# Six-axis robot arm for thermal spray booths

**Who needs it and why**
- Coating contractors run these booths in shifts. They need an industrial robot arm on a pedestal to carry the spray gun through hot, dusty work.

**What it must do**
- Carry 20 kg, gun holder included, with 1.65 m reach from the waist axis to the wrist centre.
- Take 35 N m in wrist roll and bend, and 15 N m in tool turn.
- Work all round the pedestal, with no dead sector.
- Bend the tool 100° each way; roll and turn it a full turn each way.
- Reach 150°/s at waist, shoulder and elbow, 300°/s in roll and bend, and 400°/s in tool turn.
- Hold its load when power fails. Staff must be able to free one axis at a time with the drives off.
- Remember its axis positions through 12 months without mains.

**Size**
- Shoulder axis 0.8 to 1.0 m above the floor.
- Standing parts within 850 × 850 mm in plan.
- No more than 450 kg with the pedestal.

**Surroundings**
- Metal dust, overspray and hosing down: IP67.
- 400 V three-phase, 3.4 kW in a fast cycle.

**What it must fit**
- Tools to ISO 9409-1-40-4-M6.
- A gun whose own clamp fits a 63 mm bore.
- Booth floors with eight M16 anchors, at the corners and mid-sides of a 644 mm square.
- The booth's controller cabinet, which holds the drives. Its cables end in a size 10 B heavy-duty plug and a four-pole M12 plug.

**Making**
- 1,500 arms a year; the plant's builder makes pedestals and gun holders in small lots.
- We are a foundry and machine shop. We can't grind or lap tooth flanks once they are hard, and can't cut conical spiral gears.

---

**What full stretch asks of the drives**

1. **Load cases.** With arm and tool in line, the payload hangs 1.588 m from the shoulder: 20 × 9.81 × 1.588 = 312 N m. I estimate another 670 N m from the links, so the shoulder must hold about 980 N m. The elbow sees 20 × 9.81 × 0.888 = 174 N m plus an estimated 140 N m. For the floor I take an estimated 7.7 kN m in an emergency stop.

2. **An articulated arm.** A gantry over the same circle would be 3.3 m across, against 850 mm allowed. Links of 150 mm forward, 700 mm up, then 115 mm up and 795 mm forward reach 150 + 700 + √(115² + 795²) = 1,653 mm.

**Where the weight sits**

3. **The elbow drive sits at the elbow.** A motor at the shoulder with a parallel rod would take 17.2 kg off the elbow, or 17.2 × 9.81 × 0.7 = 118 N m. But a rod linkage locks at its dead points, and the elbow swings 255°. The shoulder drive can carry the 118 N m.

4. **The wrist motors sit behind the forearm.** In the wrist, the bend and turn motors would hang 0.75 m further out and add 3.5 × 9.81 × 0.75 = 26 N m at the shoulder, stand near the hot gun, and need wires through the roll axis. Instead, a hollow shaft and a central shaft run through the forearm. No wire passes it, so roll and turn reach ±400°.

5. **Iron low down, aluminium at the elbow.** Base, turning frame and lower arm are ductile iron. Elbow housing, nose and wrist fork are A356. The forearm is iron because its bearing journals are ground directly on the casting.

**Six drives**

6. **Each axis against its need.** Every motor has a resolver and a 24 V brake.

| Axis | Ratio | Need, N m | Rated drive, N m | Brake at the joint, N m |
|---|---|---|---|---|
| Waist | 139 | 760 | 1,000 | 2,230 |
| Shoulder | 153 | 980 | 1,170 | 2,450 |
| Elbow | 150 | 315 | 560 | 1,200 |
| Roll | 60 | 35 | 70 | 90 |
| Bend | 69 | 35 | 60 | 103 |
| Turn | 40 | 15 | 21 | 60 |

   The waist's need is 150°/s reached in 0.5 s with an estimated 145 kg m². The other needs are steady loads; speeding up draws on the drives' short-time peak torque. The first three axes use bought cycloidal reducers rated 1,470, 1,600 and 600 N m, whose angular-contact bearings also carry the links. At 175°/s the shoulder motor turns at 29.17 × 153 = 4,460 rpm, just under its 4,500.

7. **The lower arm bolts on from one side.** Twelve M12 on a 64 mm radius carry the shoulder's 3.4 kN m peak with 3,400 / (0.064 × 12) = 4.4 kN of friction each; in class 8.8, tightened to 42 kN, each gives 42 × 0.15 = 6.3 kN. A fork round both sides would need a second bearing and close off the cable side.

**Gears that this shop can make**

8. **Spur wheels.** 42CrMo4 bar comes hardened and tempered to 330 HB. We hob it, gas-nitride it and grind the bore last, true to the teeth. No quench moves the teeth, so no flank needs grinding.

9. **The right-angle step in the wrist.** We can't cut a conical spiral pair. A cylindrical five-start pinion can be chased on a lathe, and it meshes with a 40-tooth face wheel milled from 450 HB bar: 8:1 in one step. The pinions lie 37 mm to each side and 20 mm below the wrist's centre. A bought mitre pair takes the turn drive round to the flange.

10. **Setting the meshes.** The motors that carry spur pinions have 0.4 mm of play in their pilots and slide into mesh. The wrist slides in its 9 mm screw holes. Shims set the face wheels, and a spacer sets the mitre pair.

**A waist without a dead sector**

11. **The stop gives way.** A 36 mm pin against a fixed 30 mm stop at 205 mm radius would block 33 / 205 = 9° on each side. So the stop is a dog that slides 37 mm each way; the waist passes 180° and stops at about 181°. At 2.9 kN m the pin sees 14.1 kN, 97 mm below its lug: 1,370 N m, or 300 MPa in 42CrMo4, which yields above 650. That is a steady push: at 175°/s the arm also brings 145 × 3.05² / 2 = 674 J, and what pin and dog then see must be worked out before release.

12. **Cables through the middle.** The waist reducer is hollow. A tube and a cast riser give the harness 0.48 m in which to twist: 180 / 0.48 = 375° a metre. Two bundles then run outside the lower arm, with free arches of 470 and 475 mm at the elbow. Resin in the grommets closes the gaps between cables.

13. **Positions and brakes.** A board behind the base counts turns on a 2.6 Ah battery: 2,600 / 0.25 mA = 10,400 h, or 14 months. Six booted buttons each release one brake, on a keyed 24 V supply from the cabinet.

**Standing on the booth's anchors**

14. **Pedestal.** A 300 × 300 × 6 mm box column between a 710 mm square plate and a 566 mm disc, all S235, with eight gussets. In the emergency stop the column sees 7.7 × 10⁶ / 6.8 × 10⁵ = 11 MPa.

15. **Gun holder.** A disc, a 27 mm stem and a ring of 63 mm bore are welded together and bolt to the flange.

**How the pieces are made**
- Large housings: sand castings, milled and drilled. Sand cores form the closed oil rooms, which a steel die could not release.
- Shafts, tilt housing, flange, spacers: turned, with bearing seats ground.
- Pinion shafts: 16MnCr5, case-hardened, seats ground, flanks only polished.
- Brackets and most plates: laser-cut, folded where needed. The motor plate and the connector plate are milled.
- Dampers and stop caps: moulded NBR.
- Bought: motors, reducers, bearings, seals, mitre pair, sockets, warning sign and, not in the model yet, a 24 V battery pack with charger.

**Order of assembly**
1. Weld, paint and anchor the pedestal.
2. Bolt the waist reducer to the base; add frame, cable tube and oil lid.
3. Fit the shoulder reducer, cable riser and two main motors, then the lower arm.
4. On the bench, fit reducer, motor and motor plate to the elbow housing. Build the forearm into the nose and close the housing with it.
5. Load the wrist through its side opening, shim the far pivot, close the cover, shim the near pivot, and bolt the wrist to the forearm.
6. Slide in the three wrist motors from behind.
7. Join the upper arm to the lower arm. Lay the harness, close the covers and pour the resin.
8. Leak-test, fill with oil and set the turn counters at the zero marks. Bolt the arm to the pedestal and the gun holder to the flange.

For service, the wrist motors come out at the back once the rear cover is off, and the connector plate has 100 mm of cable slack.

**Check against the brief**
- 20 kg: met at the flange, 980 of 1,170 N m at the shoulder. In the holder's ring, 252 mm from the bend axis, the brief's 35 N m limits the gun to about 13 kg. All 20 kg there would ask 20 × 9.81 × 0.252 = 49 N m of drives rated 60 and 70; the wrist gears must first be run at that load, and until then guns stay at 13 kg.
- Reach: met, 1,653 mm.
- Wrist loads: the drives give 70, 60 and 21 N m; that the wrist's teeth last at 35 and 15 N m isn't shown, and must be worked out and then run.
- All-round work: met, ±180°.
- Tool angles: met, ±120° bend, ±400° roll and turn.
- Speeds: met one axis at a time, at 175, 360 and 500°/s, except that the shoulder can lift the stretched arm at 150°/s only in short moves. Met too when all wrist axes add up: the turn motor also follows roll and bend, and with gears of 21 and 123 teeth would need 5,760 of its 5,000 rpm at the brief's speeds. So its pinion and wheel have 24 and 120 teeth: 5,760 × 5 / 5.86 = 4,915 rpm, at the price of some torque, 25 × 5 / 5.86 = 21 N m. The pinion passes through a 28 mm hole in the motor plate.
- Holding the load: met; the shoulder brake has 2.5 times its need.
- Freeing one axis: met for waist, shoulder, elbow and turn, while the cabinet supplies 24 V. In a power cut a pinned person would stay pinned, so a 24 V battery pack is to come with the arm and hang on its charger outside the booth; so far the model has only the poles for it. Once the cabinet is locked off, the pack plugs into the arm's power socket and feeds the buttons; its 2.3 Ah last 2.3 / 0.75 = 3 hours at most with the largest brake. Before release it must free the brakes with the mains off. A freed shoulder or elbow lets the arm drop, so a sign under the buttons gives the axis number of each and tells staff to sling the arm first. Missed for roll and bend: when one of them is freed and moved, the held shafts also move the wrist axes after it. Only motors in the wrist would cure that, and the model doesn't have them; before release the buyer must say whether this miss can stand.
- 12 months' memory: 14 by calculation; to be tested.
- Shoulder height: met, 890 mm.
- Plan: met, 766 × 710 mm over the socket.
- Mass: met, 389 kg by estimate; to be weighed.
- IP67 and 3.4 kW: to be tested. 400 V: met.
- Heat: not shown; the buyer must give the booth's temperature, to check motors, rubber and battery against.
- Tool flange: met, four M6 on a 40 mm circle. Gun bore: met, 73 − 2 × 5 = 63 mm. Anchors: met, eight holes on 2 × 322 = 644 mm. Plugs: met in size, 10 B and four-pole M12; the buyer must confirm the 42-pole insert.
- 1,500 a year: not shown; the hours for setting and filing must be added up.

**Weak spots**
- Raising the stretched arm at 150°/s takes 980 × 2.62 / 0.85 = 3.0 kW from a 2.8 kW motor: short moves only. This stays open: the supplier must state the motor's overload time, or the shoulder needs a larger motor.
- Peak torques of 2.9, 3.4 and 1.5 kN m exceed the reducers' ratings. Their short-time limits need the supplier's word.
- Polished pinion flanks will run less evenly than ground ones; wear is to be tested.
- Setting meshes by sliding and shims takes skilled time.
- Some edges round the forearm's screw pockets must be filed by hand.

design.py (build123d, millimetres) builds the pieces and their assembly, and ends with product, the parts list, where each made piece names the folder of its shop programs. Its other words: bodies: what moves as one, the first standing still; joins: how the copies of a body hold; joints: a tree, each at 0 in the pose drawn; stops: copies that meet at the end of a range; couples: gears, screws, belts and cables; followers: pushed along until they touch; order: each copy with the way it comes from, and how far; show: about six seconds of the product at work; stands: false if it is held, hung or bolted down; mounted: what a wall, door or bench holds; pushed: stays until it is moved on; yearly: how many are made in a year; spec: the ratings, loads, sizes and flows of such a product; drives: what moves each axis; tools: tool points with their payload; harnesses: wires and cables with their ends, holds and runs, cut to length; tolerances: datums, sizes and fits that matter, by piece. Part 1 of 5:

FILE: design.py
"""Six-axis industrial robot arm for 20 kg and 1.65 m, on a pedestal, with a spray gun holder.

Each link has X forward, Y to the robot's left and Z up. Round pieces lie along their own Z.
"""
import math
from functools import cache
from typing import NamedTuple

from build123d import *


class Holes(NamedTuple):
    """Like holes in the face that looks toward side. kind: through, blind, tap, tap through, ream or ream through. seat, rise: a spot face and the metal above it. sink: a countersink's diameter."""
    side: str
    level: float
    spots: list
    d: float
    depth: float
    kind: str = "through"
    seat: float = 0
    rise: float = 0
    sink: float = 0


class Bore(NamedTuple):
    """A stepped seat: (diameter, depth) from the widest on, with a lead-in at its mouth."""
    side: str
    level: float
    spots: list
    steps: list
    lead: float = 0.5


class Pocket(NamedTuple):
    """A milled floor at level, within an outline of (u, v, radius) corners, under rise of metal."""
    side: str
    level: float
    corners: list
    rise: float


class Gear(NamedTuple):
    """Involute teeth of 20 degrees from start to end along Z."""
    module: float
    teeth: int
    start: float
    end: float
    shift: float = 0

    @property
    def tip(self):
        return self.module * (self.teeth + 2 + 2 * self.shift)


class Key(NamedTuple):
    """A DIN 6885 key on the +X side of a shaft of diameter d, sunk by depth."""
    d: float
    width: float
    height: float
    length: float
    depth: float

    @property
    def top(self):
        return self.d / 2 - self.depth + self.height + 0.2


class Folded(NamedTuple):
    """A flat blank with (u, angle) bends from the middle outward, each of an inner radius of one thickness."""
    t: float
    corners: list
    bends: list
    holes: list


class Motor(NamedTuple):
    square: float
    length: float
    flange: float
    pilot: float
    circle: float
    screw: float
    rotor: float
    shaft: float
    cord: float


class Reducer(NamedTuple):
    """Diameters, and heights above the face on which its flange seats."""
    flange: float
    thick: float
    pilot: float
    back: float
    barrel: float
    output: float
    face: float
    spigot: float
    bore: float

    @property
    def seal(self):
        return self.output, self.output + 14, 6


def polar(radius, angle, about=(0, 0)):
    return about[0] + radius * math.cos(math.radians(angle)), about[1] + radius * math.sin(math.radians(angle))


def circle_of(count, radius, first=0, about=(0, 0)):
    return [polar(radius, first + 360 * k / count, about) for k in range(count)]


def oblong(u0, u1, v0, v1, radius=0):
    return [(u0, v0, radius), (u1, v0, radius), (u1, v1, radius), (u0, v1, radius)]


def disc(d, at=(0, 0)):
    return oblong(at[0] - d / 2, at[0] + d / 2, at[1] - d / 2, at[1] + d / 2, d / 2)


def both_sides(half):
    """The points of the +u side, followed by their mirror images."""
    return [*half, *((-p[0], *p[1:]) for p in reversed(half) if p[0])]


def swung(corners, angle, to=(0, 0)):
    c, s = polar(1, angle)
    return [(to[0] + p[0] * c - p[1] * s, to[1] + p[0] * s + p[1] * c, *p[2:]) for p in corners]


def grown(corners, by):
    """An anticlockwise outline with rounded corners, moved outward."""
    moved = []
    for before, (u, v, radius), after in zip([corners[-1], *corners], corners, [*corners[1:], corners[0]]):
        a, b = Vector(u - before[0], v - before[1]).normalized(), Vector(after[0] - u, after[1] - v).normalized()
        out = (a + b) * (by / (1 + a.dot(b)))
        moved.append((u + out.Y, v - out.X, radius + math.copysign(by, a.cross(b).Z)))
    return moved


def ridged(u0, u1, v0, v1, parting, radius=0):
    """An oblong whose two ends in u rise to a ridge at v = parting, as draft for a pull along v."""
    rise = max(v1 - parting, parting - v0) * math.tan(math.radians(DRAFT))
    return [(u0, v0, radius), (u1, v0, radius), (u1 + rise, parting), (u1, v1, radius), (u0, v1, radius), (u0 - rise, parting)]


def stepped(start, *steps):
    """(diameter, z) points of a shaft or bore that runs from start through (diameter, end) steps."""
    ends = [start, *(z for _, z in steps)]
    return [p for (d, z), before in zip(steps, ends) for p in ((d, before), (d, z))]


def hexagon(across):
    return circle_of(6, across / math.sqrt(3))


def sync_mark(side, level, *spots, depth=3):
    """Dimples that line up with those of the next link when the axis stands at zero; the revolution counters are set by them."""
    return Holes(side, level, list(spots), 4, depth, "blind")


# ---------------------------------------------------------------- axes
PEDESTAL = 445
SHOULDER = (150, 445)
LOWER_ARM, ELBOW_OFFSET, FOREARM, FLANGE = 700, 115, 795, 85
POSE = {1: 7, 2: -3, 3: 17, 4: 0, 5: 76, 6: 0}
RANGE = {1: (-180, 180), 2: (-95, 155), 3: (-180, 75), 4: (-400, 400), 5: (-120, 120), 6: (-400, 400)}
CENTRE = [(0, 0)]
DRAFT, STOCK, EDGE, PRESS, PLAY, PILOT_PLAY, DOWEL_PLAY = 2, 3, 0.5, 0.03, 0.04, 0.15, 0.03
BACKLASH, HYPOID_BACKLASH = 0.04, 0.04  # of a spur mesh, in modules, taken half off each gear's teeth; of a hypoid mesh, as its shim sets it
MOTOR_SLIDE, LIGHT_PRESS = 0.4, 0.02  # the play in which a motor slides to set its mesh; small hubs
SEAT, ALLOY_SEAT = 0.01, 0.03  # interference of a bearing's seats: k5 on the shaft, N7 in the bore; P7 for roller bearings in aluminium, which grows more when warm
K_FACTOR, BREAK = 0.38, 0.4
PITCH = {3: 0.5, 4: 0.7, 5: 0.8, 6: 1, 8: 1.25, 10: 1.5, 12: 1.75, 16: 2}
SUNK_HEADS = {5: (11.2, 3), 8: (17.92, 5), 10: (22.4, 6)}  # ISO 10642: head and key

# ---------------------------------------------------------------- pedestal
FLOOR_SIDE, FLOOR_T, FLOOR_R, ANCHOR_PITCH, ANCHOR_HOLE = 710, 15, 4, 322, 18
ANCHORS = [(i * ANCHOR_PITCH, j * ANCHOR_PITCH) for i in (-1, 0, 1) for j in (-1, 0, 1) if i or j]
COLUMN_SIDE, COLUMN_R = 300, 12
COLUMN_WALL, TOP_VENT = 6, 200
TOP_D, TOP_T, GUSSET_T = 566, 20, 12
COLUMN_LENGTH = PEDESTAL - FLOOR_T - TOP_T
GUSSET = [(0, 0), (85, 0), (85, 10), (14, 100), (0, 100)]
FEET = circle_of(3, 260)
TOP_TAPS = Holes("+Z", 0, FEET, 16, TOP_T, "tap through")
TOP_SLEEVES = Bore("+Z", 0, FEET[1:], [(22, 4)])

# ---------------------------------------------------------------- motors and reducers, catalogue sizes
MAIN_MOTOR = Motor(square=130, length=245, flange=14, pilot=110, circle=145, screw=8, rotor=68, shaft=28, cord=2)
ELBOW_MOTOR = Motor(square=110, length=190, flange=14, pilot=95, circle=130, screw=8, rotor=56, shaft=28, cord=2)
WRIST_MOTOR = Motor(square=60, length=135, flange=6, pilot=50, circle=70, screw=5, rotor=30, shaft=17, cord=1.5)
ROLL_MOTOR = WRIST_MOTOR._replace(shaft=20)  # its pinion overhangs furthest; the pinions' crowning of 0.005 is left out
MOTOR_AMPS, BRAKE_AMPS = {1: 5.5, 2: 5.5, 3: 3, 4: 1, 5: 1, 6: 1}, {1: 0.75, 2: 0.75, 3: 0.5, 4: 0.3, 5: 0.3, 6: 0.3}
MOTOR_KEY, MOTOR_SHOULDER, MOTOR_SHAFT = Key(22, 6, 6, 28, 3.5), 10, 49
REDUCERS = {1: Reducer(292, 20, 250, -46, 28, 228, 32, 186, 96), 2: Reducer(236, 22, 200, -52, 30, 170, 44, 90, 40), 3: Reducer(182, 16, 150, -32, 24, 126, 38, 60, 30)}
CASE_1, CASE_2, CASE_3 = circle_of(18, 135, 10), circle_of(24, 109, 7.5), circle_of(16, 83, 11.25)
OUTPUT_1 = circle_of(12, 103, 15)
OUTPUT_2 = [polar(64, 90 + 360 * k / 14) for k in range(14) if k not in (2, 12)]
OUTPUT_3 = [polar(44, 24 * k - 90) for k in range(15) if k not in (2, 3, 12, 13)]
# The spur wheels are gas-nitrided after hobbing, and their bores then ground true to the teeth; an outside hardener nitrides the hypoid wheels, and that step is left out
DRIVE_PINION, CENTRE_GEAR, ELBOW_WHEEL = Gear(2, 21, 28, 50), Gear(2, 87, 77, 97), Gear(2, 39, -67, -47)
RATIO_1, RATIO_2, RATIO_3 = 33.6, 153, 81
MOTOR_1_AT, MOTOR_3_ANGLE = (-108, 0), -70
MOTOR_3_AT = polar(60, MOTOR_3_ANGLE)
PINION_OUT, PINION_IN = stepped(MOTOR_SHOULDER, (36, DRIVE_PINION.start), (DRIVE_PINION.tip, DRIVE_PINION.end)), stepped(MOTOR_SHOULDER, (MOTOR_KEY.d, DRIVE_PINION.end))

# ---------------------------------------------------------------- cable clamps: (bore, place) of the power and the signal bundle
ARM_CLAMP, TRUNK_CLAMP, WAIST_BORES, GROMMET_BORES = ((14.5, -9), (12, 8)), ((12.5, -10), (14, 9)), ((19, -9), (14.5, 10)), (12.5, 10.5)
CLAMP_SCREWS, CLAMP_LENGTH, CLAMP_WIDTH, CLAMP_HEIGHT = 26, 66, 22, 24
GROMMET_HOLE, POT_DEPTH, GROMMET_POT, WAIST_POT = 24, 6, 20, 41  # each grommet has a cup for the resin that seals between the cables


def clamp_spots(at, angle=0):
    return circle_of(2, CLAMP_SCREWS, angle, at)


# ---------------------------------------------------------------- base
BASE_PARTING, BASE_SEAT, BASE_UNDER, BASE_REAR, FOOT_TOP = 18, 146, 96, -305, 42
BASE_DRUM = [(0, BASE_PARTING), (236, BASE_PARTING), (233, 106, 8), (205, 130, 20), (153, 157, 4), (0, 157)]
BASE_RIB_TOP = [(0, 100), (222, 100), (211, 138, 8), (153, 163), (0, 163)]
BASE_RIB, RIB_BOSS, BASE_RIB_ANGLES = oblong(150, 198, -11, 11, 6), disc(20, (203, 0)), (42, 63, 84, 120, 148)
FOOT, FOOT_PAD = oblong(190, 286, -58, 58, 12), oblong(238, 286, -58, 58, 12)
FOOT_CHEEK = [(150, 30), (282, 30), (280, 44), (214, 142, 12), (150, 142)]
FOOT_CHANNEL = oblong(222, 320, -35, 35, 16)
FOOT_NOTCHES, FOOT_NOTCH_R = [(288, -38), (288, 0), (288, 38), (256, -60), (256, 60)], 15
BOX, BOX_TOP, BOX_SWEEP = oblong(BASE_REAR - 5.5, -150, -153, 153, 10), 188, 242
BOX_PAD, BOX_BOSSES = oblong(BASE_REAR + 4, -BOX_SWEEP - 10, -62, 62, 8), [(-250, -100), (-250, 100)]
BOX_END_VIEW = both_sides([(152.5, BASE_PARTING - 1), (149, BOX_TOP - 0.5, 26)])
LIFT_SPOTS = [(202, -47), (202, 47)]
STOP_RADIUS, DOG_TRAVEL, DOG_LEVEL, DOG_FOOT, DOG_POST = 205, 37, 147, 34, 24
DOG_PAD, DOG_PAD_ROOM = oblong(-STOP_RADIUS - 60, -STOP_RADIUS + 28, -81, 81, 18), oblong(-270, -165, -60, 60, 12)
BASE_RIM, BASE_MOUTH, BOTTOM_RING, BOTTOM_GROOVE = BASE_PARTING + STOCK, 420, (430, 3), (4, 2.3)  # the milled rim, its opening, its O-ring, and the groove's width and depth
BASE_ROOM = [(0, BASE_PARTING), (BASE_MOUTH / 2, BASE_PARTING), (BASE_MOUTH / 2, 32, 3), (223.5, 40, 6), (222, 101, 8), (200, 120, 12), (152, 143, 8), (149, BASE_UNDER - STOCK, 4), (122, BASE_UNDER - STOCK), (119, 195), (0, 195)]
BOX_ROOM, BOX_TUNNEL = oblong(-132, 132, 38, 166, 34), oblong(-104, 104, 40, 90, 22)
BOX_SCREWS = both_sides([(137, 35), (137, 169)])
BOX_WALL, BASE_CLAMP_AT = -BOX_SWEEP - 14, (-205, 0, 88)
BASE_BRACKET = Folded(3, oblong(-106, 13, -35, 35, 5), [(-51.25, 90)], [Holes("+Z", 3, [*clamp_spots((0, 0), 90), (-96.5, -22), (-96.5, 22)], 6.6, 3)])
FOOT_HOLES = Holes("+Z", 37, FEET, 18.5, 37, seat=36, rise=6)
CASE_1_TAPS = Holes("+Z", BASE_SEAT, CASE_1, 10, 18, "tap")
LIFT_TAPS = Holes("+Z", 146, LIFT_SPOTS, 12, 20, "tap", seat=48, rise=4)
DOG_TAPS = Holes("+Z", DOG_LEVEL, [(-STOP_RADIUS + u, v) for u in (-13, 13) for v in (-63, 63)], 10, 15, "tap")
LID_TAPS = Holes("-Z", BASE_UNDER, circle_of(9, 136), 6, 13, "tap")
BOTTOM_TAPS = Holes("-Z", BASE_RIM, circle_of(18, 227, 10), 6, 11, "tap")
BOX_TAPS = Holes("-X", BASE_REAR, BOX_SCREWS, 6, 15, "tap")
BASE_BRACKET_TAPS = Holes("-X", BOX_WALL, both_sides([(22, 136)]), 6, 11, "tap")
BASE_EARTH_TAP = Holes("-X", BOX_WALL - 4, [(-75, 135)], 5, 10, "tap")  # its boss is faced and kept bare
BASE_MARK = sync_mark("+Z", 166, (0, 163))
DRAIN_AT, DRAIN_LEVEL, DRAIN_PIPE, DRAIN_ELBOW, DRAIN_THREAD = (0, 110), 72, (7, 10, 140), 18, 8
DRAIN_HOLE = Holes("+Y", 234.5, [(0, DRAIN_LEVEL)], 16, 14)
BASE_CUTS = {
    "feet": [Pocket("-Z", 0, swung(oblong(232, 294, -66, 66, 8), a), STOCK + 1) for a in (0, 120, 240)],
    "bottom rim": Pocket("-Z", BASE_RIM, disc(474), STOCK + 1),
    "lid face": Pocket("-Z", BASE_UNDER, disc(304), STOCK + 1),
    "sleeve seats": Bore("-Z", 0, FEET[1:], [(22.2, 9)]),
    "case recess": Pocket("+Z", BASE_SEAT, disc(296), 16),
    "reducer seat": Bore("+Z", BASE_SEAT, CENTRE, [(250, BASE_SEAT - BASE_UNDER)], 1),
    "dog pad": Pocket("+Z", DOG_LEVEL, oblong(-STOP_RADIUS - 28, -STOP_RADIUS + 34, -82, 82, 18), STOCK + 1),
    "dog slot": Pocket("+Z", DOG_LEVEL - 10, oblong(-STOP_RADIUS - 17.1, -STOP_RADIUS + 17.1, -DOG_TRAVEL - 18, DOG_TRAVEL + 18, 17.1), 10),
    "connector face": Pocket("-X", BASE_REAR, oblong(-162, 162, 10, 196, 8), 9),
    "earth boss": Pocket("-X", BASE_EARTH_TAP.level, disc(30, BASE_EARTH_TAP.spots[0]), STOCK + 1),
    "drain hole": DRAIN_HOLE, "sync mark": BASE_MARK,
    "foot holes": FOOT_HOLES, "case threads": CASE_1_TAPS, "lifting threads": LIFT_TAPS, "dog threads": DOG_TAPS,
    "lid threads": LID_TAPS, "bottom threads": BOTTOM_TAPS, "box threads": BOX_TAPS, "bracket threads": BASE_BRACKET_TAPS, "earth thread": BASE_EARTH_TAP,
}
BOTTOM_D, BOTTOM_T, BOTTOM_HOLE = 470, 3, 6.6
GASKET_SHEET, GASKET_T, RUBBER_T = 1.5, 1, 1.2  # free, foam as squeezed, rubber as squeezed
LID_D, LID_UNDER, LID_TOP = 290, 85, BASE_UNDER - RUBBER_T
LID_SPIGOT, LID_SPIGOT_TOP = REDUCERS[1].pilot - 2 * PLAY, BASE_UNDER + 3.5  # centres the lid's seal in the reducer's own bore
LID_OUT, LID_IN = stepped(LID_UNDER, (LID_D, LID_TOP), (LID_SPIGOT, LID_SPIGOT_TOP)), stepped(LID_UNDER, (72, LID_TOP - 8), (85, LID_TOP), (238, LID_SPIGOT_TOP))
LID_HOLES = Holes("-Z", LID_UNDER, LID_TAPS.spots, 6.6, LID_TOP - LID_UNDER)
LID_DRAIN = Holes("-Z", LID_UNDER, [DRAIN_AT], 12, LID_TOP - LID_UNDER, "tap through")
DOG_OUT = stepped(0, (DOG_FOOT, 9.7), (DOG_POST, 40))
DOG_PLATE, DOG_WINDOW, DOG_PLATE_T = oblong(-27, 27, -77, 77, 15), oblong(-12.4, 12.4, -DOG_TRAVEL - DOG_POST / 2, DOG_TRAVEL + DOG_POST / 2, 12.4), 12
DOG_HOLES = Holes("+Z", DOG_PLATE_T, swung(DOG_TAPS.spots, 0, (STOP_RADIUS, 0)), 10.5, DOG_PLATE_T, sink=SUNK_HEADS[10][0])

# ---------------------------------------------------------------- connector box; the plate's outside is z = 0, its u the robot's Y, its v the robot's Z
HOOD_DEPTH, PLATE_T = 65, 12
STANDOFF, BUTTON_WALL, SOCKET_WALL, BATTERY_FLOOR, RING_T, TOOTHED_T = 10, 3, 4, 5, 1, 0.6
HOOD_FRONT = BASE_REAR
HOOD_BACK = HOOD_FRONT - HOOD_DEPTH
PLATE_BACK = HOOD_BACK - PLATE_T
HOOD_VISOR, VISOR_LENGTH = oblong(-150, 150, 179, 190, 5), 30
HOOD, HOOD_ROOM, PLATE = both_sides([(150, 22, 12), HOOD_VISOR[2]]), oblong(-139, 139, 33, 171, 36), oblong(-147, 147, 25, 179, 10)
# Each gasket lies in a rebate between four bare corner pads, so that the screws clamp plate, hood and base metal to metal
HOOD_GASKET = both_sides([(119, 25, 10), (147, 53, 10), (147, 151, 10), (119, 179, 10)])
HOOD_REBATE = both_sides([(113.5, 19, 10), (153, 58.5, 10), (153, 145.5, 10), (119, 179.5, 10)])
HOOD_EARTH_TAP = Holes("-X", HOOD_FRONT - 24, [(-85, 158)], 5, 10, "tap", 24, STOCK)  # its boss is faced and kept bare
HOOD_CUTS = {
    "front face": Pocket("+X", HOOD_FRONT, oblong(-160, 160, 12, 200, 10), STOCK + 1),
    "back face": Pocket("-X", HOOD_BACK, oblong(-162, 162, 12, 180, 10), STOCK + 1),
    "gasket rebate": [Pocket("+X", HOOD_FRONT - GASKET_T, HOOD_REBATE, GASKET_T + 1), Pocket("-X", HOOD_BACK + GASKET_T, HOOD_REBATE, GASKET_T + 1)],
    "earth thread": HOOD_EARTH_TAP,
    "screw holes, front half": Holes("+X", HOOD_FRONT, BOX_SCREWS, 7, HOOD_DEPTH / 2),
    "screw holes, back half": Holes("-X", HOOD_BACK, BOX_SCREWS, 7, HOOD_DEPTH / 2),
}
POWER_AT, SIGNAL_AT, EARTH_AT, BATTERY_AT = (-100, 102), (117, 60), (-64, 48), (118, 118)
POWER_WINDOW = swung(oblong(-18, 18, -34, 34, 5), 0, POWER_AT)  # heavy-duty bulkhead, size 10 B
POWER_TAPS = Holes("-Z", 0, [(POWER_AT[0] + u, POWER_AT[1] + v) for u in (-16, 16) for v in (-41.5, 41.5)], 4, 8.2, "tap")
STRAP_TAPS = Holes("+Z", PLATE_T, circle_of(2, 36, 90, BATTERY_AT), 4, 8.2, "tap")
EARTH_TAP = Holes("+Z", PLATE_T, [EARTH_AT], 5, 8.2, "tap")
MEASURE_AT, MEASURE_SIZE, BRAKE_AT, BRAKE_SIZE, BOARD_T, BOARD_R = (21, 79), (148, 76), (21, 144), (148, 40), 1.6, 2
BUTTONS = [(-50 + 20 * k, 8) for k in range(6)]
SWITCH, SWITCH_PITCH, PLUNGER_AT, PLUNGER_FREE = (12.8, 5.8, 6.5), 5.08, 2, 7.5  # a pin-plunger snap switch of the D2F size, which trips 7 from the board
BUTTON_PLAY = 0.6  # between a cap's stem and the plunger at rest
BATTERY = (50, 32, 16)
SIGN_AT, SIGN = (21, 120), (120, 36, 1)  # on the plate's outside, under the brake buttons
BATTERY_STRAP = Folded(1, oblong(-50.5, 50.5, -9, 9, 3), [(-26.2, -90), (-35.4, 90), (26.2, -90), (35.4, 90)], [Holes("+Z", 1, circle_of(2, 44.2), 4.5, 1)])


def board_holes(size):
    return [(u * (size[0] / 2 - 5), v * (size[1] / 2 - 5)) for u in (-1, 0, 1) for v in (-1, 1)]


STANDOFFS = [*swung(board_holes(MEASURE_SIZE), 0, MEASURE_AT), *swung(board_holes(BRAKE_SIZE), 0, BRAKE_AT)]
PLATE_CUTS = {
    "socket window": Pocket("+Z", -1, POWER_WINDOW, PLATE_T + 1),
    "battery well": Pocket("+Z", BATTERY_FLOOR, swung(oblong(-BATTERY[1] / 2 - 0.2, BATTERY[1] / 2 + 0.2, -BATTERY[0] / 2 - 0.2, BATTERY[0] / 2 + 0.2, 5), 0, BATTERY_AT), PLATE_T - BATTERY_FLOOR),
    "screw holes": Holes("+Z", PLATE_T, BOX_SCREWS, 6.6, PLATE_T),
    "signal socket hole": Holes("+Z", SOCKET_WALL, [SIGNAL_AT], 16, SOCKET_WALL, seat=30, rise=PLATE_T - SOCKET_WALL),
    "button holes": Holes("-Z", PLATE_T - BUTTON_WALL, swung(BUTTONS, 0, BRAKE_AT), 10, BUTTON_WALL, seat=17, rise=PLATE_T - BUTTON_WALL),
    "standoff threads": Holes("+Z", PLATE_T, STANDOFFS, 3, 7, "tap"), "socket threads": POWER_TAPS, "strap threads": STRAP_TAPS, "earth thread": EARTH_TAP,
}

# ---------------------------------------------------------------- turning frame
FRAME_FOOT, DECK, LUG_UNDER, DRUM_FACE, SEAT_2, MOTOR_2_SEAT = 178, 272, 268, -88, -78, 22
FRAME_BELL = [(0, FRAME_FOOT - 8), (120, FRAME_FOOT - 2), (120, 186), (127, 187, 2), (158, 262, 16), (138, 296, 50), (96, 322, 60), (0, 330)]
FRAME_BELL_ROOM = [(0, 132), (91, 136), (91, 200, 4), (121, 203, 8), (143, 256, 4), (0, 260)]
FRAME_DOME_ROOM = [(0, 248), (136, 248), (136, 266, 10), (124, 285, 32), (90, 305, 42), (0, 312)]  # keeps the wall even where the bell rises beside the cheek
FRAME_STEP = [(-200, DECK + 1), (0, DECK + 7), (200, DECK + 1), (200, 400), (-200, 400)]
FRAME_CHEEK = [(281, 576, 131), (19, 576, 131), (19, 385, 120), (50, 325, 40), (50, 232), (128, 226), (281, 352, 130)]
FRAME_CHEEK_ROOM = [(64, 240, 4), (120, 240, 10), (172, 282, 10), (172, 308, 6), (64, 312, 10)]
FRAME_LUG = [[(120, LUG_UNDER - 4), (270, LUG_UNDER - 4, 8), (270, top, 40), (120, top - 40)] for top in (450, 378)]
FRAME_CREST = oblong(104, 160, 540, 592, 10)
MOTOR_1_BOSS = [(-60, 199), (-136, 199, 14), (-179, 250, 12), (-179, DECK + 5, 3), (-60, DECK + 5)]
DRUM_ROOM = [(0, -125), (95, -125), (97, -50), (116, -48, 6), (118, 0, 6), (52, 0), (50, 60), (0, 60)]
FRAME_CLAMP_AT, FRAME_CLAMP_ANGLE = (2, -124), 20
STOP_LUG, STOP_LUG_END = [(66, 188, 10), (146, 188, 9), (124, 238, 9), (66, 238, 10)], -168  # the forward damper lands flat on its slanted face
REAR_LUG, REAR_LUG_START = [(-79, 250, 9), (-33, 250, 9), (-33, 314.5, 8), (-79, 309, 8)], -88  # the rear damper lands flat on its top, 2 degrees past the range
TUBE_BOSS, TUBE_SEAT = 86, 250
FRAME_MARKS = [sync_mark("+Y", 140, (0, 198)), sync_mark("-X", 19, (-76, SHOULDER[1]), depth=5)]
OUTPUT_1_TAPS = Holes("-Z", FRAME_FOOT, OUTPUT_1, 10, 17, "tap")
CASE_2_TAPS = Holes("-Y", SEAT_2, swung(CASE_2, 0, SHOULDER), 8, 16, "tap")
MOTOR_1_TAPS = Holes("+Z", DECK, circle_of(4, MAIN_MOTOR.circle / 2, 45, MOTOR_1_AT), 8, 14, "tap")
MOTOR_2_TAPS = Holes("+Y", MOTOR_2_SEAT, circle_of(4, MAIN_MOTOR.circle / 2, 45, SHOULDER), 8, 14, "tap")
PIN_TAPS = Holes("-Z", LUG_UNDER, [(STOP_RADIUS + 36, v) for v in (-14, 14)], 6, 13, "tap")
FRAME_CLAMP_TAPS = Holes("+Z", DECK, clamp_spots(FRAME_CLAMP_AT, FRAME_CLAMP_ANGLE), 6, 14, "tap")
RISER_TAPS = Holes("+Z", DECK, [(-22, 58), (2, 58)], 6, 12, "tap")
FRAME_PLUGS = [Holes("+Z", DECK, [(-20, 105)], 12, 18, "tap through"), Holes("+Y", 13, [polar(92, 90, SHOULDER), polar(106, 245, SHOULDER)], 12, 13, "tap through", 22, 4)]  # axis 2 drains at the floor of its oil room, beside the stop pin's lug
FRAME_CUTS = {
    "foot": Pocket("-Z", FRAME_FOOT, disc(252), 9),
    "output pilot": Bore("-Z", FRAME_FOOT, CENTRE, [(186, 6)], 1),
    "tube boss": Pocket("-Z", TUBE_SEAT, disc(TUBE_BOSS + 6), STOCK + 1),
    "tube seat": Bore("-Z", TUBE_SEAT, CENTRE, [(66, 30)], 1),
    "lug": Pocket("-Z", LUG_UNDER, oblong(174, 290, -50, 50, 10), 6),
    "pin seat": Bore("-Z", LUG_UNDER, [(STOP_RADIUS, 0)], [(42, 5), (36, 45)]),
    "lug slot": Pocket("-Z", LUG_UNDER + 44, oblong(260, 290, -7, 7, 7), 44),
    "deck": [Pocket("+Z", DECK, corners, 8) for corners in ([(-190, -165, 10), (-80, -165, 10), (-80, -85, 3), (-36, -85, 10), (-36, 35, 10), (14, 35, 10), (14, 165, 10), (-190, 165, 10)], oblong(-33.5, 38, -165, -101, 10))],
    "motor 1 pilot": Bore("+Z", DECK, [MOTOR_1_AT], [(MAIN_MOTOR.pilot + MOTOR_SLIDE, 6)], 0.3),
    "case recess": Pocket("-Y", SEAT_2, disc(240, SHOULDER), 11),
    "reducer seat": Bore("-Y", SEAT_2, [SHOULDER], [(200, 32)], 1),
    "calibration thread": Holes("-Y", STOP_LUG_END, [(112, 213)], 10, 10, "tap"), "sync marks": FRAME_MARKS,
    "motor 2 face": Pocket("+Y", MOTOR_2_SEAT, swung(oblong(-78, 78, -78, 78, 10), 0, SHOULDER), STOCK + 1),
    "motor 2 pilot": Bore("+Y", MOTOR_2_SEAT, [SHOULDER], [(MAIN_MOTOR.pilot, 6)]),
    "output threads": OUTPUT_1_TAPS, "case threads": CASE_2_TAPS, "motor 1 threads": MOTOR_1_TAPS, "motor 2 threads": MOTOR_2_TAPS,
    "pin plate threads": PIN_TAPS, "clamp threads": FRAME_CLAMP_TAPS, "riser threads": RISER_TAPS, "oil holes": FRAME_PLUGS,
}
TUBE_D, TUBE_BORE, TUBE_END, TUBE_TOP, TUBE_RING = 65, 55, 82, 296, 290
TUBE_OUT = [(TUBE_D - 4, TUBE_END), *stepped(TUBE_END + 6, (TUBE_D, TUBE_SEAT - 4), (71, TUBE_SEAT), (66.08, 278), (TUBE_D - PILOT_PLAY, TUBE_RING - 1.35), (TUBE_D - 3.2, TUBE_RING + 1.35), (TUBE_D - PILOT_PLAY, TUBE_TOP - 2)), (TUBE_D - 2, TUBE_TOP)]  # a cone of 18 degrees leads the seal's lip on
TUBE_IN = [(TUBE_BORE + 3, TUBE_END), (TUBE_BORE, TUBE_END + 4), (TUBE_BORE, TUBE_TOP - 4), (TUBE_BORE + 3, TUBE_TOP)]
PIN_OUT = stepped(-104, (36, 0), (41.5, 4.8), (36 - 2 * PLAY, 44))
PIN_PLATE, PIN_PLATE_T = oblong(-30, 66, -36, 36, 5), 6
PIN_PLATE_HOLES = [Holes("+Z", PIN_PLATE_T, CENTRE, 36.6, PIN_PLATE_T), Holes("+Z", PIN_PLATE_T, swung(PIN_TAPS.spots, 0, (-STOP_RADIUS, 0)), 6.6, PIN_PLATE_T)]
# The riser carries the cable tube on, between motor 1 and the shoulder drum, so that the harness has 0.48 m along axis 1 in which to twist
RISER_AT, RISER_FOOT, RISER_TOP, RISER_SEAT = (-12, 0), DECK + 10, 525, 47
RISER_ROWS = [(DECK - STOCK, 0, 77), (TUBE_TOP + 6, 0, 75), (350, RISER_AT[0], 54), (RISER_TOP + STOCK, RISER_AT[0], 55)]  # z, x of the middle, diameter
RISER_ROOM = [(DECK - 40, 0, 59), (TUBE_TOP + 4, 0, 59), (348, RISER_AT[0], 43), (RISER_TOP + 40, RISER_AT[0], 42)]
RISER_EAR = oblong(-32, 12, DECK - STOCK, RISER_FOOT + 13, 4)
RISER_FIN, TIE_HOLE = oblong(-16, -8, 405, 435, 3), Holes("-X", -16, [(-60, 420)], 8, 8)  # the bundles to the arm are tied to it on their way down
RISER_HOLES = Holes("-Z", DECK, RISER_TAPS.spots, 7, 20)
RISER_CUTS = {
    "foot": Pocket("-Z", DECK, oblong(-50, 50, -50, 80, 10), STOCK + 3),
    "relief": Pocket("-Z", RISER_FOOT, oblong(-50, 50, -50, 42, 10), RISER_FOOT - DECK + 1),
    "tube seat": Bore("-Z", RISER_FOOT, CENTRE, [(TUBE_D, TUBE_TOP + 1 - RISER_FOOT)], 1),
    "top face": Pocket("+Z", RISER_TOP, disc(70, RISER_AT), STOCK + 3),
    "grommet seat": Bore("+Z", RISER_TOP, [RISER_AT], [(RISER_SEAT, 15)], 1),
    "screw seat": Pocket("+Y", 46, oblong(-48, 28, DECK + RISER_HOLES.depth, DECK + 42, 8), 25),
    "screw holes": RISER_HOLES, "tie hole": TIE_HOLE,
}

# ---------------------------------------------------------------- lower arm
ARM_SEAT, ARM_INNER, ARM_PARTING, ARM_OUTER, ARM_SCREW_SEAT = -122, -128, -152, -185, -149
ARM = both_sides([(96, -96, 96), (96, 300, 900), (77, 560, 900), (77, LOWER_ARM + 77, 77)])
ARM_ROOM = both_sides([(86, 104, 16), (86, 300, 900), (67, 560, 900), (67, LOWER_ARM - 76, 16)])
ARM_CROWN = [(22, 76, 35), (190, 84, 35), (358, 82, 31), (526, 72, 26), (694, 58, 22)]  # z, half width, height
ARM_POCKETS = [[(-81, 34, 10), (-81, -81, 81), (81, -81, 81), (81, 34, 10)], swung([(64, -14, 8), (64, 64, 64), (-64, 64, 64), (-64, -14, 8)], 0, (0, LOWER_ARM))]
ARM_TONGUES = [both_sides([(24, -49, 22), (46, 42)]), swung(both_sides([(32, -26), (17, 33, 17)]), 0, (0, LOWER_ARM))]
ARM_SIDE_VIEW = [(-150, -60), (-184, -60), (-211, -20, 40), (-219, 44), (-206, LOWER_ARM - 28), (-200, LOWER_ARM + 22, 20), (-184, LOWER_ARM + 40), (-150, LOWER_ARM + 40)]
ARM_WINDOWS = [oblong(-43, 43, 43, 83, 20), oblong(-31, 31, LOWER_ARM - 57, LOWER_ARM - 27, 15)]
ARM_CLAMPS = [(-223, 165), (-212, 585)]  # level and height
DAMPER_AT, DAMPER_SEAT, DAMPER = (-152, 215), 97, (60, 58, 14)
DAMPER_PAD = oblong(ARM_OUTER + 4, ARM_INNER - 3, DAMPER_AT[1] - DAMPER[1] / 2, DAMPER_AT[1] + DAMPER[1] / 2, 6)  # its sides are cast at 45 degrees, so that milling leaves no square edge
BUFFER_RADIUS, BUFFER_ANGLE, BUFFER_D, CAP_HEIGHT = 135, -58, 30, 18
SLEEVE_D, DAMPER_SLEEVE = 10, 5  # steel between a screw's head and its seat
ARM_BUFFER_AT = polar(BUFFER_RADIUS, BUFFER_ANGLE, (0, LOWER_ARM))
ARM_STUDS = [(36, 222), (30, 520)]
OUTPUT_2_HOLES = Holes("-Y", ARM_SCREW_SEAT, OUTPUT_2, 13, ARM_SEAT - ARM_SCREW_SEAT, seat=20, rise=8)
OUTPUT_3_HOLES = Holes("-Y", ARM_SCREW_SEAT, swung(OUTPUT_3, 0, (0, LOWER_ARM)), 11, ARM_SEAT - ARM_SCREW_SEAT, seat=17, rise=8)
ARM_CLAMP_TAPS = [Holes("-Y", level, clamp_spots((0, z)), 6, 11, "tap") for level, z in ARM_CLAMPS]
DAMPER_TAPS = [Holes(side, way * DAMPER_SEAT, [DAMPER_AT], 8, 14, "tap") for side, way in (("+X", 1), ("-X", -1))]
ARM_BUFFER_TAP = Holes("+Y", ARM_INNER, [ARM_BUFFER_AT], 16, 28, "tap")
ARM_GAUGE_TAP = Holes("+X", 77.5, [(-140, 558)], 6, 13, "tap through")  # for the calibration tool; a screw keeps it clean
ARM_CUTS = {
    "hub faces": [Pocket("+Y", ARM_SEAT, disc(d, (0, z)), STOCK + 1) for d, z in ((186, 0), (146, LOWER_ARM))],
    "pilots": [Bore("+Y", ARM_SEAT, [(0, z)], [(d, 6)]) for d, z in ((90, 0), (60, LOWER_ARM))],
    "damper pads": [Pocket("-Y", ARM_INNER, swung(oblong(-11, 11, -42, 42, 7), 0, (way * (DAMPER_SEAT + 11), DAMPER_AT[1])), 57) for way in (1, -1)],
    "shoulder holes": OUTPUT_2_HOLES, "elbow holes": OUTPUT_3_HOLES, "clamp threads": ARM_CLAMP_TAPS, "damper threads": DAMPER_TAPS, "stop thread": ARM_BUFFER_TAP,
    "dress threads": Holes("-Y", -216, ARM_STUDS, 8, 10, "tap", sink=9),
    "calibration thread": ARM_GAUGE_TAP,
    "sync marks": [sync_mark("-X", x, (-138, z), depth=4) for x, z in ((-96, 0), (-77, LOWER_ARM))],
    "lifting threads": [Holes("-Y", level, [(0, z)], 12, 20, "tap", 17, 14, sink=13) for level, z in ((-207, -8), (-196, LOWER_ARM + 12))],
}
ARM_BRACKET = Folded(3, oblong(-76, 76, -22, 22, 6), [(-48, 90), (48, 90)], [Holes("+Z", 3, clamp_spots((0, 0)), 6.6, 3)])

# ---------------------------------------------------------------- elbow housing; what lies round axis 4 is given from that axis
SEAT_3, MOTOR_3_SEAT, HOUSING_REAR, LEDGE, HOUSING_FRONT, HOUSING_WALL, MOTOR_PLATE_T = -84, 12, -65, 100, 170, 7, 15


def raised(corners):
    return swung(corners, 0, (0, ELBOW_OFFSET))


def housing_section(half, top, bottom, radius, wall=0):
    """Across the elbow housing, from axis 4; roof and keel are pitched as draft."""
    return both_sides([(0, bottom + wall - 2), (half - 66 - 0.4 * wall, bottom + wall, 40 - wall), (half - wall, bottom + 70 + 0.4 * wall, 40 - wall), (half - wall, top - wall, radius - wall), (0, top - wall + 3)])


def cover_section(inset=0):
    half, top, _, radius = REAR_SECTION
    return both_sides([(half - inset, inset - 28, 36 - inset), (half - inset, top - inset, radius - inset), (0, top - inset + 3)])


FRONT_SECTION, MID_SECTION, REAR_SECTION = (116, 126, -105, 30), (114, 125, -104, 36), (104, 121, -90, 48)
COVER_ROWS = [(HOUSING_REAR + STOCK - GASKET_T, 0), (HOUSING_REAR - 14, 1), (HOUSING_REAR - 40, 12), (HOUSING_REAR - 58, 30)]  # x and inset
GEAR_ROOM = both_sides([(35, -85, 50), (72, -52, 50), (82, -20, 8), (110, -20, 12), (110, 120, 54)])
MOTOR_WINDOW = both_sides([(96, 2, 6), (96, 68, 6), (33, 68, 4), (33, 110, 6)])
MOTOR_WAY = both_sides([(80, -2), (95, 2, 5), (95, 68, 5), (80, 72)])  # the outer wrist motors come out through the rear wall
MOTOR_PLATE = both_sides([(30, -26, 10), (46, -15, 10), (105, -15, 10), (105, 75, 10), (66, 106, 10), (42, 117, 10)])
PLATE_RECESS = both_sides([(31, -28, 10), (47, -17, 10), (107, -17, 10), (107, 76, 10), (67, 108, 10), (43, 119, 10)])
MOTOR_4_PINION, MOTOR_5_PINION, MOTOR_6_PINION = Gear(1, 15, 46, 58, 0.3), Gear(1, 15, 32, 44, 0.3), Gear(1, 24, 18, 30)
LAY_WHEEL, LAY_PINION, ROLL_GEAR = Gear(1, 100, 147, 157, -0.3), Gear(1.25, 14, 159, 181, 0.3), Gear(1.25, 126, 161, 179, -0.3)
BEND_WHEEL, TURN_WHEEL = Gear(1, 129, 133, 143, -0.3), Gear(1, 120, 119, 129)


def apart(a, b):
    return a.module * (a.teeth + b.teeth) / 2


MOTOR_4_AT, MOTOR_5_AT, MOTOR_6_AT = (0, 78), polar(apart(MOTOR_5_PINION, BEND_WHEEL), 29), polar(apart(MOTOR_6_PINION, TURN_WHEEL), 151)
LAY_RADIUS = apart(LAY_PINION, ROLL_GEAR)
LAY_AT = polar(LAY_RADIUS, 90 + math.degrees(math.acos((LAY_RADIUS ** 2 + MOTOR_4_AT[1] ** 2 - apart(MOTOR_4_PINION, LAY_WHEEL) ** 2) / (2 * LAY_RADIUS * MOTOR_4_AT[1]))))
WRIST_MOTORS = [MOTOR_4_AT, MOTOR_5_AT, MOTOR_6_AT]
CENTRES = 0.025  # the zone that holds each of the layshaft's seats; the front one is bored in one set-up with the roll bearing's, so the mesh needs no setting
NOSE_SCREWS, NOSE_DOWELS = both_sides([(20, -95), (66, -72), (99, -33), (100, 110)]), both_sides([(85, -53)])
MOTOR_PLATE_SCREWS, MOTOR_PLATE_DOWELS = both_sides([(92, -6), (52, 98)]), [(74, -6), (-74, -6)]
COVER_SCREWS = both_sides([(56, -20), (94, 88), (50, 114)])
GLAND_SEAT, GLANDS = 116, [(48, 78), (14, 92)]
ELBOW_STOPS, ELBOW_STOP_FACE = (BUFFER_ANGLE + RANGE[3][1] + 15.5, BUFFER_ANGLE + RANGE[3][0] - 15.5), -120
HOUSING_LUG = swung(oblong(-32, 32, -18, 18, 8), 15, (78, 112))
DRESS_BOSSES = (24, 16)  # inside the wall, behind the rear and the front dress thread; the lay wheel turns close to the front one
CASE_3_TAPS = Holes("-Y", SEAT_3, CASE_3, 8, 20, "tap")
MOTOR_3_TAPS = Holes("+Y", MOTOR_3_SEAT, circle_of(4, ELBOW_MOTOR.circle / 2, 45, MOTOR_3_AT), 8, 19, "tap")
NOSE_TAPS = Holes("+X", HOUSING_FRONT, raised(NOSE_SCREWS), 8, 19, "tap")
MOTOR_PLATE_TAPS = Holes("+X", LEDGE, raised(MOTOR_PLATE_SCREWS), 6, 13, "tap")
COVER_TAPS = Holes("-X", HOUSING_REAR, raised(COVER_SCREWS), 5, 11, "tap")
HOUSING_PLUGS = [Holes("+X", 74, [(-20, -62)], 12, 26, "tap through", 22, 20),
                 Holes("-X", -101, [(-42, -12)], 12, 38, "tap through", 22, 6), Holes("-Z", 11, [(135, 0)], 12, 20, "tap through", 22, 5)]  # axis 3's filler and the wrist gears' drain
HOUSING_CUTS = {
    "case recess": Pocket("-Y", SEAT_3, disc(186), 6),
    "reducer seat": Bore("-Y", SEAT_3, CENTRE, [(150, 33)], 1),
    "dress threads": Holes("-Y", -116, [(-18, 150), (138, 205)], 6, 6, "tap"),
    "motor 3 face": Pocket("+Y", MOTOR_3_SEAT, swung(oblong(-72, 72, -72, 58, 10), 0, MOTOR_3_AT), STOCK + 1),
    "motor 3 pilot": Bore("+Y", MOTOR_3_SEAT, [MOTOR_3_AT], [(ELBOW_MOTOR.pilot + MOTOR_SLIDE, 6)], 0.3),
    "grommet holes": Holes("+Y", GLAND_SEAT, GLANDS, 24, 36),
    "front face": Pocket("+X", HOUSING_FRONT, oblong(-126, 126, -2, 254, 10), 8),
    "plate ledge": Pocket("+X", LEDGE, raised(PLATE_RECESS), STOCK + 1),
    "rear face": Pocket("-X", HOUSING_REAR, raised(cover_section(-3)), 8),
    "nose dowels": Holes("+X", HOUSING_FRONT, raised(NOSE_DOWELS), 8, 12, "ream"),
    "plate dowels": Holes("+X", LEDGE, raised(MOTOR_PLATE_DOWELS), 6, 9, "ream"),
    "case threads": CASE_3_TAPS, "motor 3 threads": MOTOR_3_TAPS, "nose threads": NOSE_TAPS, "plate threads": MOTOR_PLATE_TAPS, "cover threads": COVER_TAPS, "oil holes": HOUSING_PLUGS,
    "sync mark": sync_mark("-X", -106, (-76, 0), depth=6),
}
COVER_SEAT, COVER_RIM = HOUSING_REAR - GASKET_T, 14
COVER_HOLES = Holes("-X", COVER_SEAT - 10, raised(COVER_SCREWS), 5.5, 10, seat=11, rise=3)
COVER_NOTCHES = (-90, 20, 90, 90, 160, -90)
COVER_CUTS = {"joint face": Pocket("+X", COVER_SEAT, raised(cover_section(-6)), STOCK + 1), "screw holes": COVER_HOLES}
PLATE_FRONT = LEDGE + MOTOR_PLATE_T
WRIST_MOTOR_TAPS = Holes("-X", LEDGE, [p for at in WRIST_MOTORS for p in circle_of(4, WRIST_MOTOR.circle / 2, 45, at)], 5, 10.5, "tap")
MOTOR_PLATE_CUTS = {
    "motor pilots": Bore("-X", LEDGE, WRIST_MOTORS, [(WRIST_MOTOR.pilot + MOTOR_SLIDE, 3.5)], 0.3),
    "motor threads": WRIST_MOTOR_TAPS,
    "pinion holes": Holes("+X", PLATE_FRONT, WRIST_MOTORS, MOTOR_6_PINION.tip + 2, MOTOR_PLATE_T),
    "bearing seats": [Bore("+X", PLATE_FRONT, CENTRE, [(26 - SEAT, 8), (22, 9.5)]), Bore("+X", PLATE_FRONT, [LAY_AT], [(24 - SEAT, 6), (22, 7.5)])],
    "screw holes": Holes("+X", PLATE_FRONT, MOTOR_PLATE_SCREWS, 6.6, MOTOR_PLATE_T),
    "dowel holes": Holes("+X", PLATE_FRONT, MOTOR_PLATE_DOWELS, 6 + DOWEL_PLAY, MOTOR_PLATE_T, "ream through"),
}
NOSE_FACE, NOSE_END, ROLL_BEARINGS = 198, 322, (184, 288)
NOSE = [(0, 190), (88, 190), (88, NOSE_FACE - 1), (80, NOSE_FACE + 3, 8), (77, NOSE_END + STOCK, 7), (0, NOSE_END + STOCK)]
NOSE_ROOM = [(0, 130), (42, 130), (45, HOUSING_FRONT), (44, 212, 3), (68, 218, 8), (67, 274, 8), (44, 280, 3), (43, NOSE_END), (41, 360), (0, 360)]
NOSE_BOSS = swung([(*p, 5) for p in circle_of(8, 34, 22.5)], 0, (-74, 78))
NOSE_HOLES = Holes("+X", NOSE_FACE, NOSE_SCREWS, 9, NOSE_FACE - HOUSING_FRONT)
NOSE_PLUGS = [Holes("+X", 200, [(-80, 84)], 12, 30, "tap through", 30, 15), Holes("+X", 202, [(6, 104)], 12, 32, "tap through", 22, 5)]
NOSE_CUTS = {
    "joint face": Pocket("-X", HOUSING_FRONT, oblong(-126, 126, -117, 139, 10), STOCK + 1),
    "gear recess": Pocket("-X", ROLL_BEARINGS[0], disc(168), 14),
    "pinion recess": Pocket("-X", ROLL_BEARINGS[0], disc(39, LAY_AT), 14),
    "rear seat": Bore("-X", ROLL_BEARINGS[0], CENTRE, [(100 - ALLOY_SEAT, 20)], 1),
    "layshaft seat": Bore("-X", ROLL_BEARINGS[0], [LAY_AT], [(28 - SEAT, 8), (22, 9)]),  # the bearing comes on the layshaft; a sleeve over the pinion presses its outer ring in
    "sync mark": sync_mark("+Y", 78, (312, 0)),
    "end face": Pocket("+X", NOSE_END, disc(170), STOCK + 1),
    "front seat": Bore("+X", NOSE_END, CENTRE, [(100 - ALLOY_SEAT, NOSE_END - ROLL_BEARINGS[1])], 1),
    "dowel holes": Holes("-X", HOUSING_FRONT, NOSE_DOWELS, 8 + DOWEL_PLAY, 10, "ream"),
    "screw holes": Holes("-X", HOUSING_FRONT, NOSE_SCREWS, 9, NOSE_FACE - HOUSING_FRONT), "oil holes": NOSE_PLUGS,
}
GUARD_FRONT = NOSE_FACE + 35
GUARD_CLAMP_AT, GUARD_CLAMP_ANGLE = (-5, -7), 78  # the clamp leans, so that the elbow's loop passes under the guard's leg
GUARD = Folded(3, [(-48, -42, 4), (41, -42, 4), (41, 17, 2), (92, 17, 10), (142, 76, 8), (134, 96, 8), (115, 92, 6), (106, 68, 20), (86, 51, 6), (83, 42, 2), (41, 42, 2), (25, 33, 20), (-48, 33, 4)], [(47.25, 90), (76.75, -90)],
               [Holes("+Z", 3, [(93, 43), (126, 82)], 9, 3), Holes("+Z", 3, clamp_spots(GUARD_CLAMP_AT, GUARD_CLAMP_ANGLE), 6.6, 3)])

# ---------------------------------------------------------------- forearm and its shafts; z of a shaft or wheel is x of the forearm
TUBE_REAR, COLLAR, WRIST_LENGTH = 180, 324, 155
WRIST_SEAM = FOREARM - WRIST_LENGTH
WRIST_FLANGE = (69, 57, 38)

FOREARM_ROWS = [(338, 55, 57, 53), (365, 50, 53, 48), (400, 47, 51, 45), (440, 45, 49, 43), (480, 44, 47, 42), (520, 43, 45, 41), (555, 42, 44, 40), (580, 43, 44, 39), (598, 48, 46, 38), (612, 59, 52, 38), (622, 68, 56, 38)]  # x, half width, half height, radius
FOREARM_PANEL = oblong(368, 606, -22, 22, 18)
FOREARM_NECK = [(0, TUBE_REAR - 5), (38, TUBE_REAR - STOCK), (38, 296, 10), (43, 304, 6), (43, COLLAR - 4, 3), (72, COLLAR - 2.5), (72, 339, 6), (56, 346, 14), (46, 362), (0, 362)]
FOREARM_ROOM = [(0, 138), (16, 140), (16, 198, 4), (27, 208, 8), (27, 316, 20), (44, 350, 20), (38.5, 440, 200), (35.5, 560, 100), (35.5, 596, 14), (16, 612, 5), (16, 680), (0, 682)]
JOURNAL = stepped(TUBE_REAR, (70 + SEAT, 206), (69, 286), (70 + SEAT, 308), (80, COLLAR))
REAR_SEAL, REAR_SEAL_AT, SEAL_TRACK = (32, 40, 7), 196, 31.9  # keeps the gear oil out of the forearm, on a track ground within h11
FOREARM_BORES = [Bore("-X", TUBE_REAR, CENTRE, [(42 - SEAT, 7), (REAR_SEAL[1], REAR_SEAL_AT - TUBE_REAR), (37, 28)]), Bore("+X", WRIST_SEAM, CENTRE, [(42 - SEAT, 16), (37, 38)])]
ROLL_TAPS = Holes("-X", TUBE_REAR, circle_of(8, 28), 6, 13, "tap")
FOREARM_MARK = sync_mark("+Y", 72, (330, 0))._replace(sink=5)
WRIST_SCREWS = both_sides([(13, -48), (50, 38)])
WRIST_HOLES = Holes("-X", WRIST_SEAM - 14, WRIST_SCREWS, 9, 14)  # the wrist slides in these to set both input meshes
SCREW_POCKETS = [Pocket("-Z", -41, oblong(582, WRIST_HOLES.level, -26, 26, 4.5), 17), *(Pocket("+Z", 31, oblong(582, WRIST_HOLES.level, v - 20, v + 20, 4.5), 27) for v in (-58.5, 58.5))]
ROLL_GEAR_OUT, ROLL_GEAR_IN = stepped(ROLL_GEAR.start, (ROLL_GEAR.tip, ROLL_GEAR.end), (82, 183)), stepped(ROLL_GEAR.start, (136, 170), (38, TUBE_REAR), (70, 183))
ROLL_GEAR_HOLES = Holes("-Z", 170, ROLL_TAPS.spots, 6.6, 10)
KEY_25, KEY_15, KEY_12, KEY_10 = Key(25, 6, 4, 12, 2.5), Key(15, 5, 5, 10, 3), Key(12, 4, 4, 12, 2.5), Key(10, 3, 3, 10, 1.8)
# The lay wheel goes on after the roll gear, when its shaft already stands in a bearing: so it slides over its key, and a nut clamps it against the pinion
LAY_SEAT, LAY_HUB, LAY_THREAD, LAY_THREAD_START, LAY_RELIEF = KEY_15.d - PLAY / 2, 143, (15, 1), 136, (13.4, 2)
LAY_NUT, LAY_NUT_SLOT = (25, 21, 5), (4, 2)  # DIN 981 KM2: across, across its face, and high
LAYSHAFT = [*stepped(109, (12, PLATE_FRONT + 0.5), (13.7, LAY_THREAD_START - 1)),  # its rear journal slides into its bearing
            *stepped(LAY_THREAD_START, (LAY_THREAD[0], LAY_HUB), (LAY_RELIEF[0], LAY_HUB + LAY_RELIEF[1]), (LAY_SEAT, LAY_PINION.start), (LAY_PINION.tip, LAY_PINION.end), (15, 184), (12 + SEAT, 192))]
HOLLOW_SHAFT = [*stepped(133, (25 + PRESS, 149), (29, 178), (30 + SEAT, 187)), (31.4, 187), *stepped(188, (SEAL_TRACK, 198)), *stepped(199, (32, 624), (30 + SEAT, 641), (25 + PRESS, 656))]
HOLLOW_BORE, SHAFT_SPACER = stepped(133, (15, 643), (16 - SEAT, 656)), (30.1, 33, 31)
# The central shaft is held endwise by a thrust washer between each of its wheels and the hollow shaft; its rear journal slides into its bearing
THRUST_WASHER, CENTRAL_SHOULDERS = (12.2, 24, 1.5), (131.4, 657.6)
CENTRAL_SHAFT = stepped(107, (10, PLATE_FRONT + 0.5), (10 + LIGHT_PRESS, CENTRAL_SHOULDERS[0]), (12, CENTRAL_SHOULDERS[1]), (10 + LIGHT_PRESS, 670))
WHEELS = {  # teeth, hub and key
    "lay": (LAY_WHEEL, stepped(LAY_HUB, (26, LAY_WHEEL.start), (LAY_WHEEL.tip, LAY_WHEEL.end), (26, 159)), KEY_15),
    "bend": (BEND_WHEEL, stepped(BEND_WHEEL.start, (BEND_WHEEL.tip, BEND_WHEEL.end), (38, 149)), KEY_25),
    "turn": (TURN_WHEEL, stepped(PLATE_FRONT + 0.5, (24, TURN_WHEEL.start), (TURN_WHEEL.tip, TURN_WHEEL.end), (24, CENTRAL_SHOULDERS[0])), KEY_10),
    "hollow": (Gear(1.5, 28, 646, 656), stepped(641, (34, 646), (45, 656)), KEY_25),
    "central": (Gear(1.5, 28, 660, 670), stepped(CENTRAL_SHOULDERS[1], (24, 660), (45, 670)), KEY_10),
    "input": (Gear(1.5, 28, 0, 10), stepped(0, (45, 10), (20, 16)), KEY_12),
}
KEY_SEATS = {"lay": [(KEY_15, 152)], "hollow": [(KEY_25, 141), (KEY_25, 648.5)], "central": [(KEY_10, 123), (KEY_10, 663.8)], "turn": [(KEY_12, -127)]}

# ---------------------------------------------------------------- wrist
INPUT_DISTANCE, PINION_Y = 42, 37
PINION_DROP = math.sqrt(INPUT_DISTANCE ** 2 - PINION_Y ** 2)
PINION_AT = {"bend": (PINION_Y, -PINION_DROP), "turn": (-PINION_Y, -PINION_DROP)}
INPUT_X, GEAR_FLOOR, SPACER_LENGTH = {"bend": -149, "turn": -135}, -119, 14
KEY_SEATS["bend"] = [(KEY_12, INPUT_X["bend"] + 8)]
STARTS, LEAD, PINION_PITCH_D, PINION_TIP, PINION_ROOT, PINION_FLANK, PINION_TEETH = 5, 36, 18, 21.6, 14, 25, (-57, -33)
PINION_GROOVE_AT = {"bend": -44, "turn": -43.96}  # where a groove passes the key's side
TIP_RELIEF = 0.3  # how much further than the pinion's tips the wheel's gaps reach
HYPOID_TEETH, HYPOID_PLANE, HYPOID_TIP, HYPOID_FOOT, HYPOID_ROOT, HYPOID_WEB, HYPOID_BACK = 40, PINION_Y + PINION_PITCH_D / 2, 1.6, -1.8, -2.3, -3, -10
HYPOID_RATIO, HYPOID_RIM, HYPOID_STATIONS = HYPOID_TEETH / STARTS, (82, 110), range(40, 56)
THRUST, RACE_T = (60, 85), 1  # a hardened race lies on each side of a thrust bearing; a step on the wheel centres the inner one
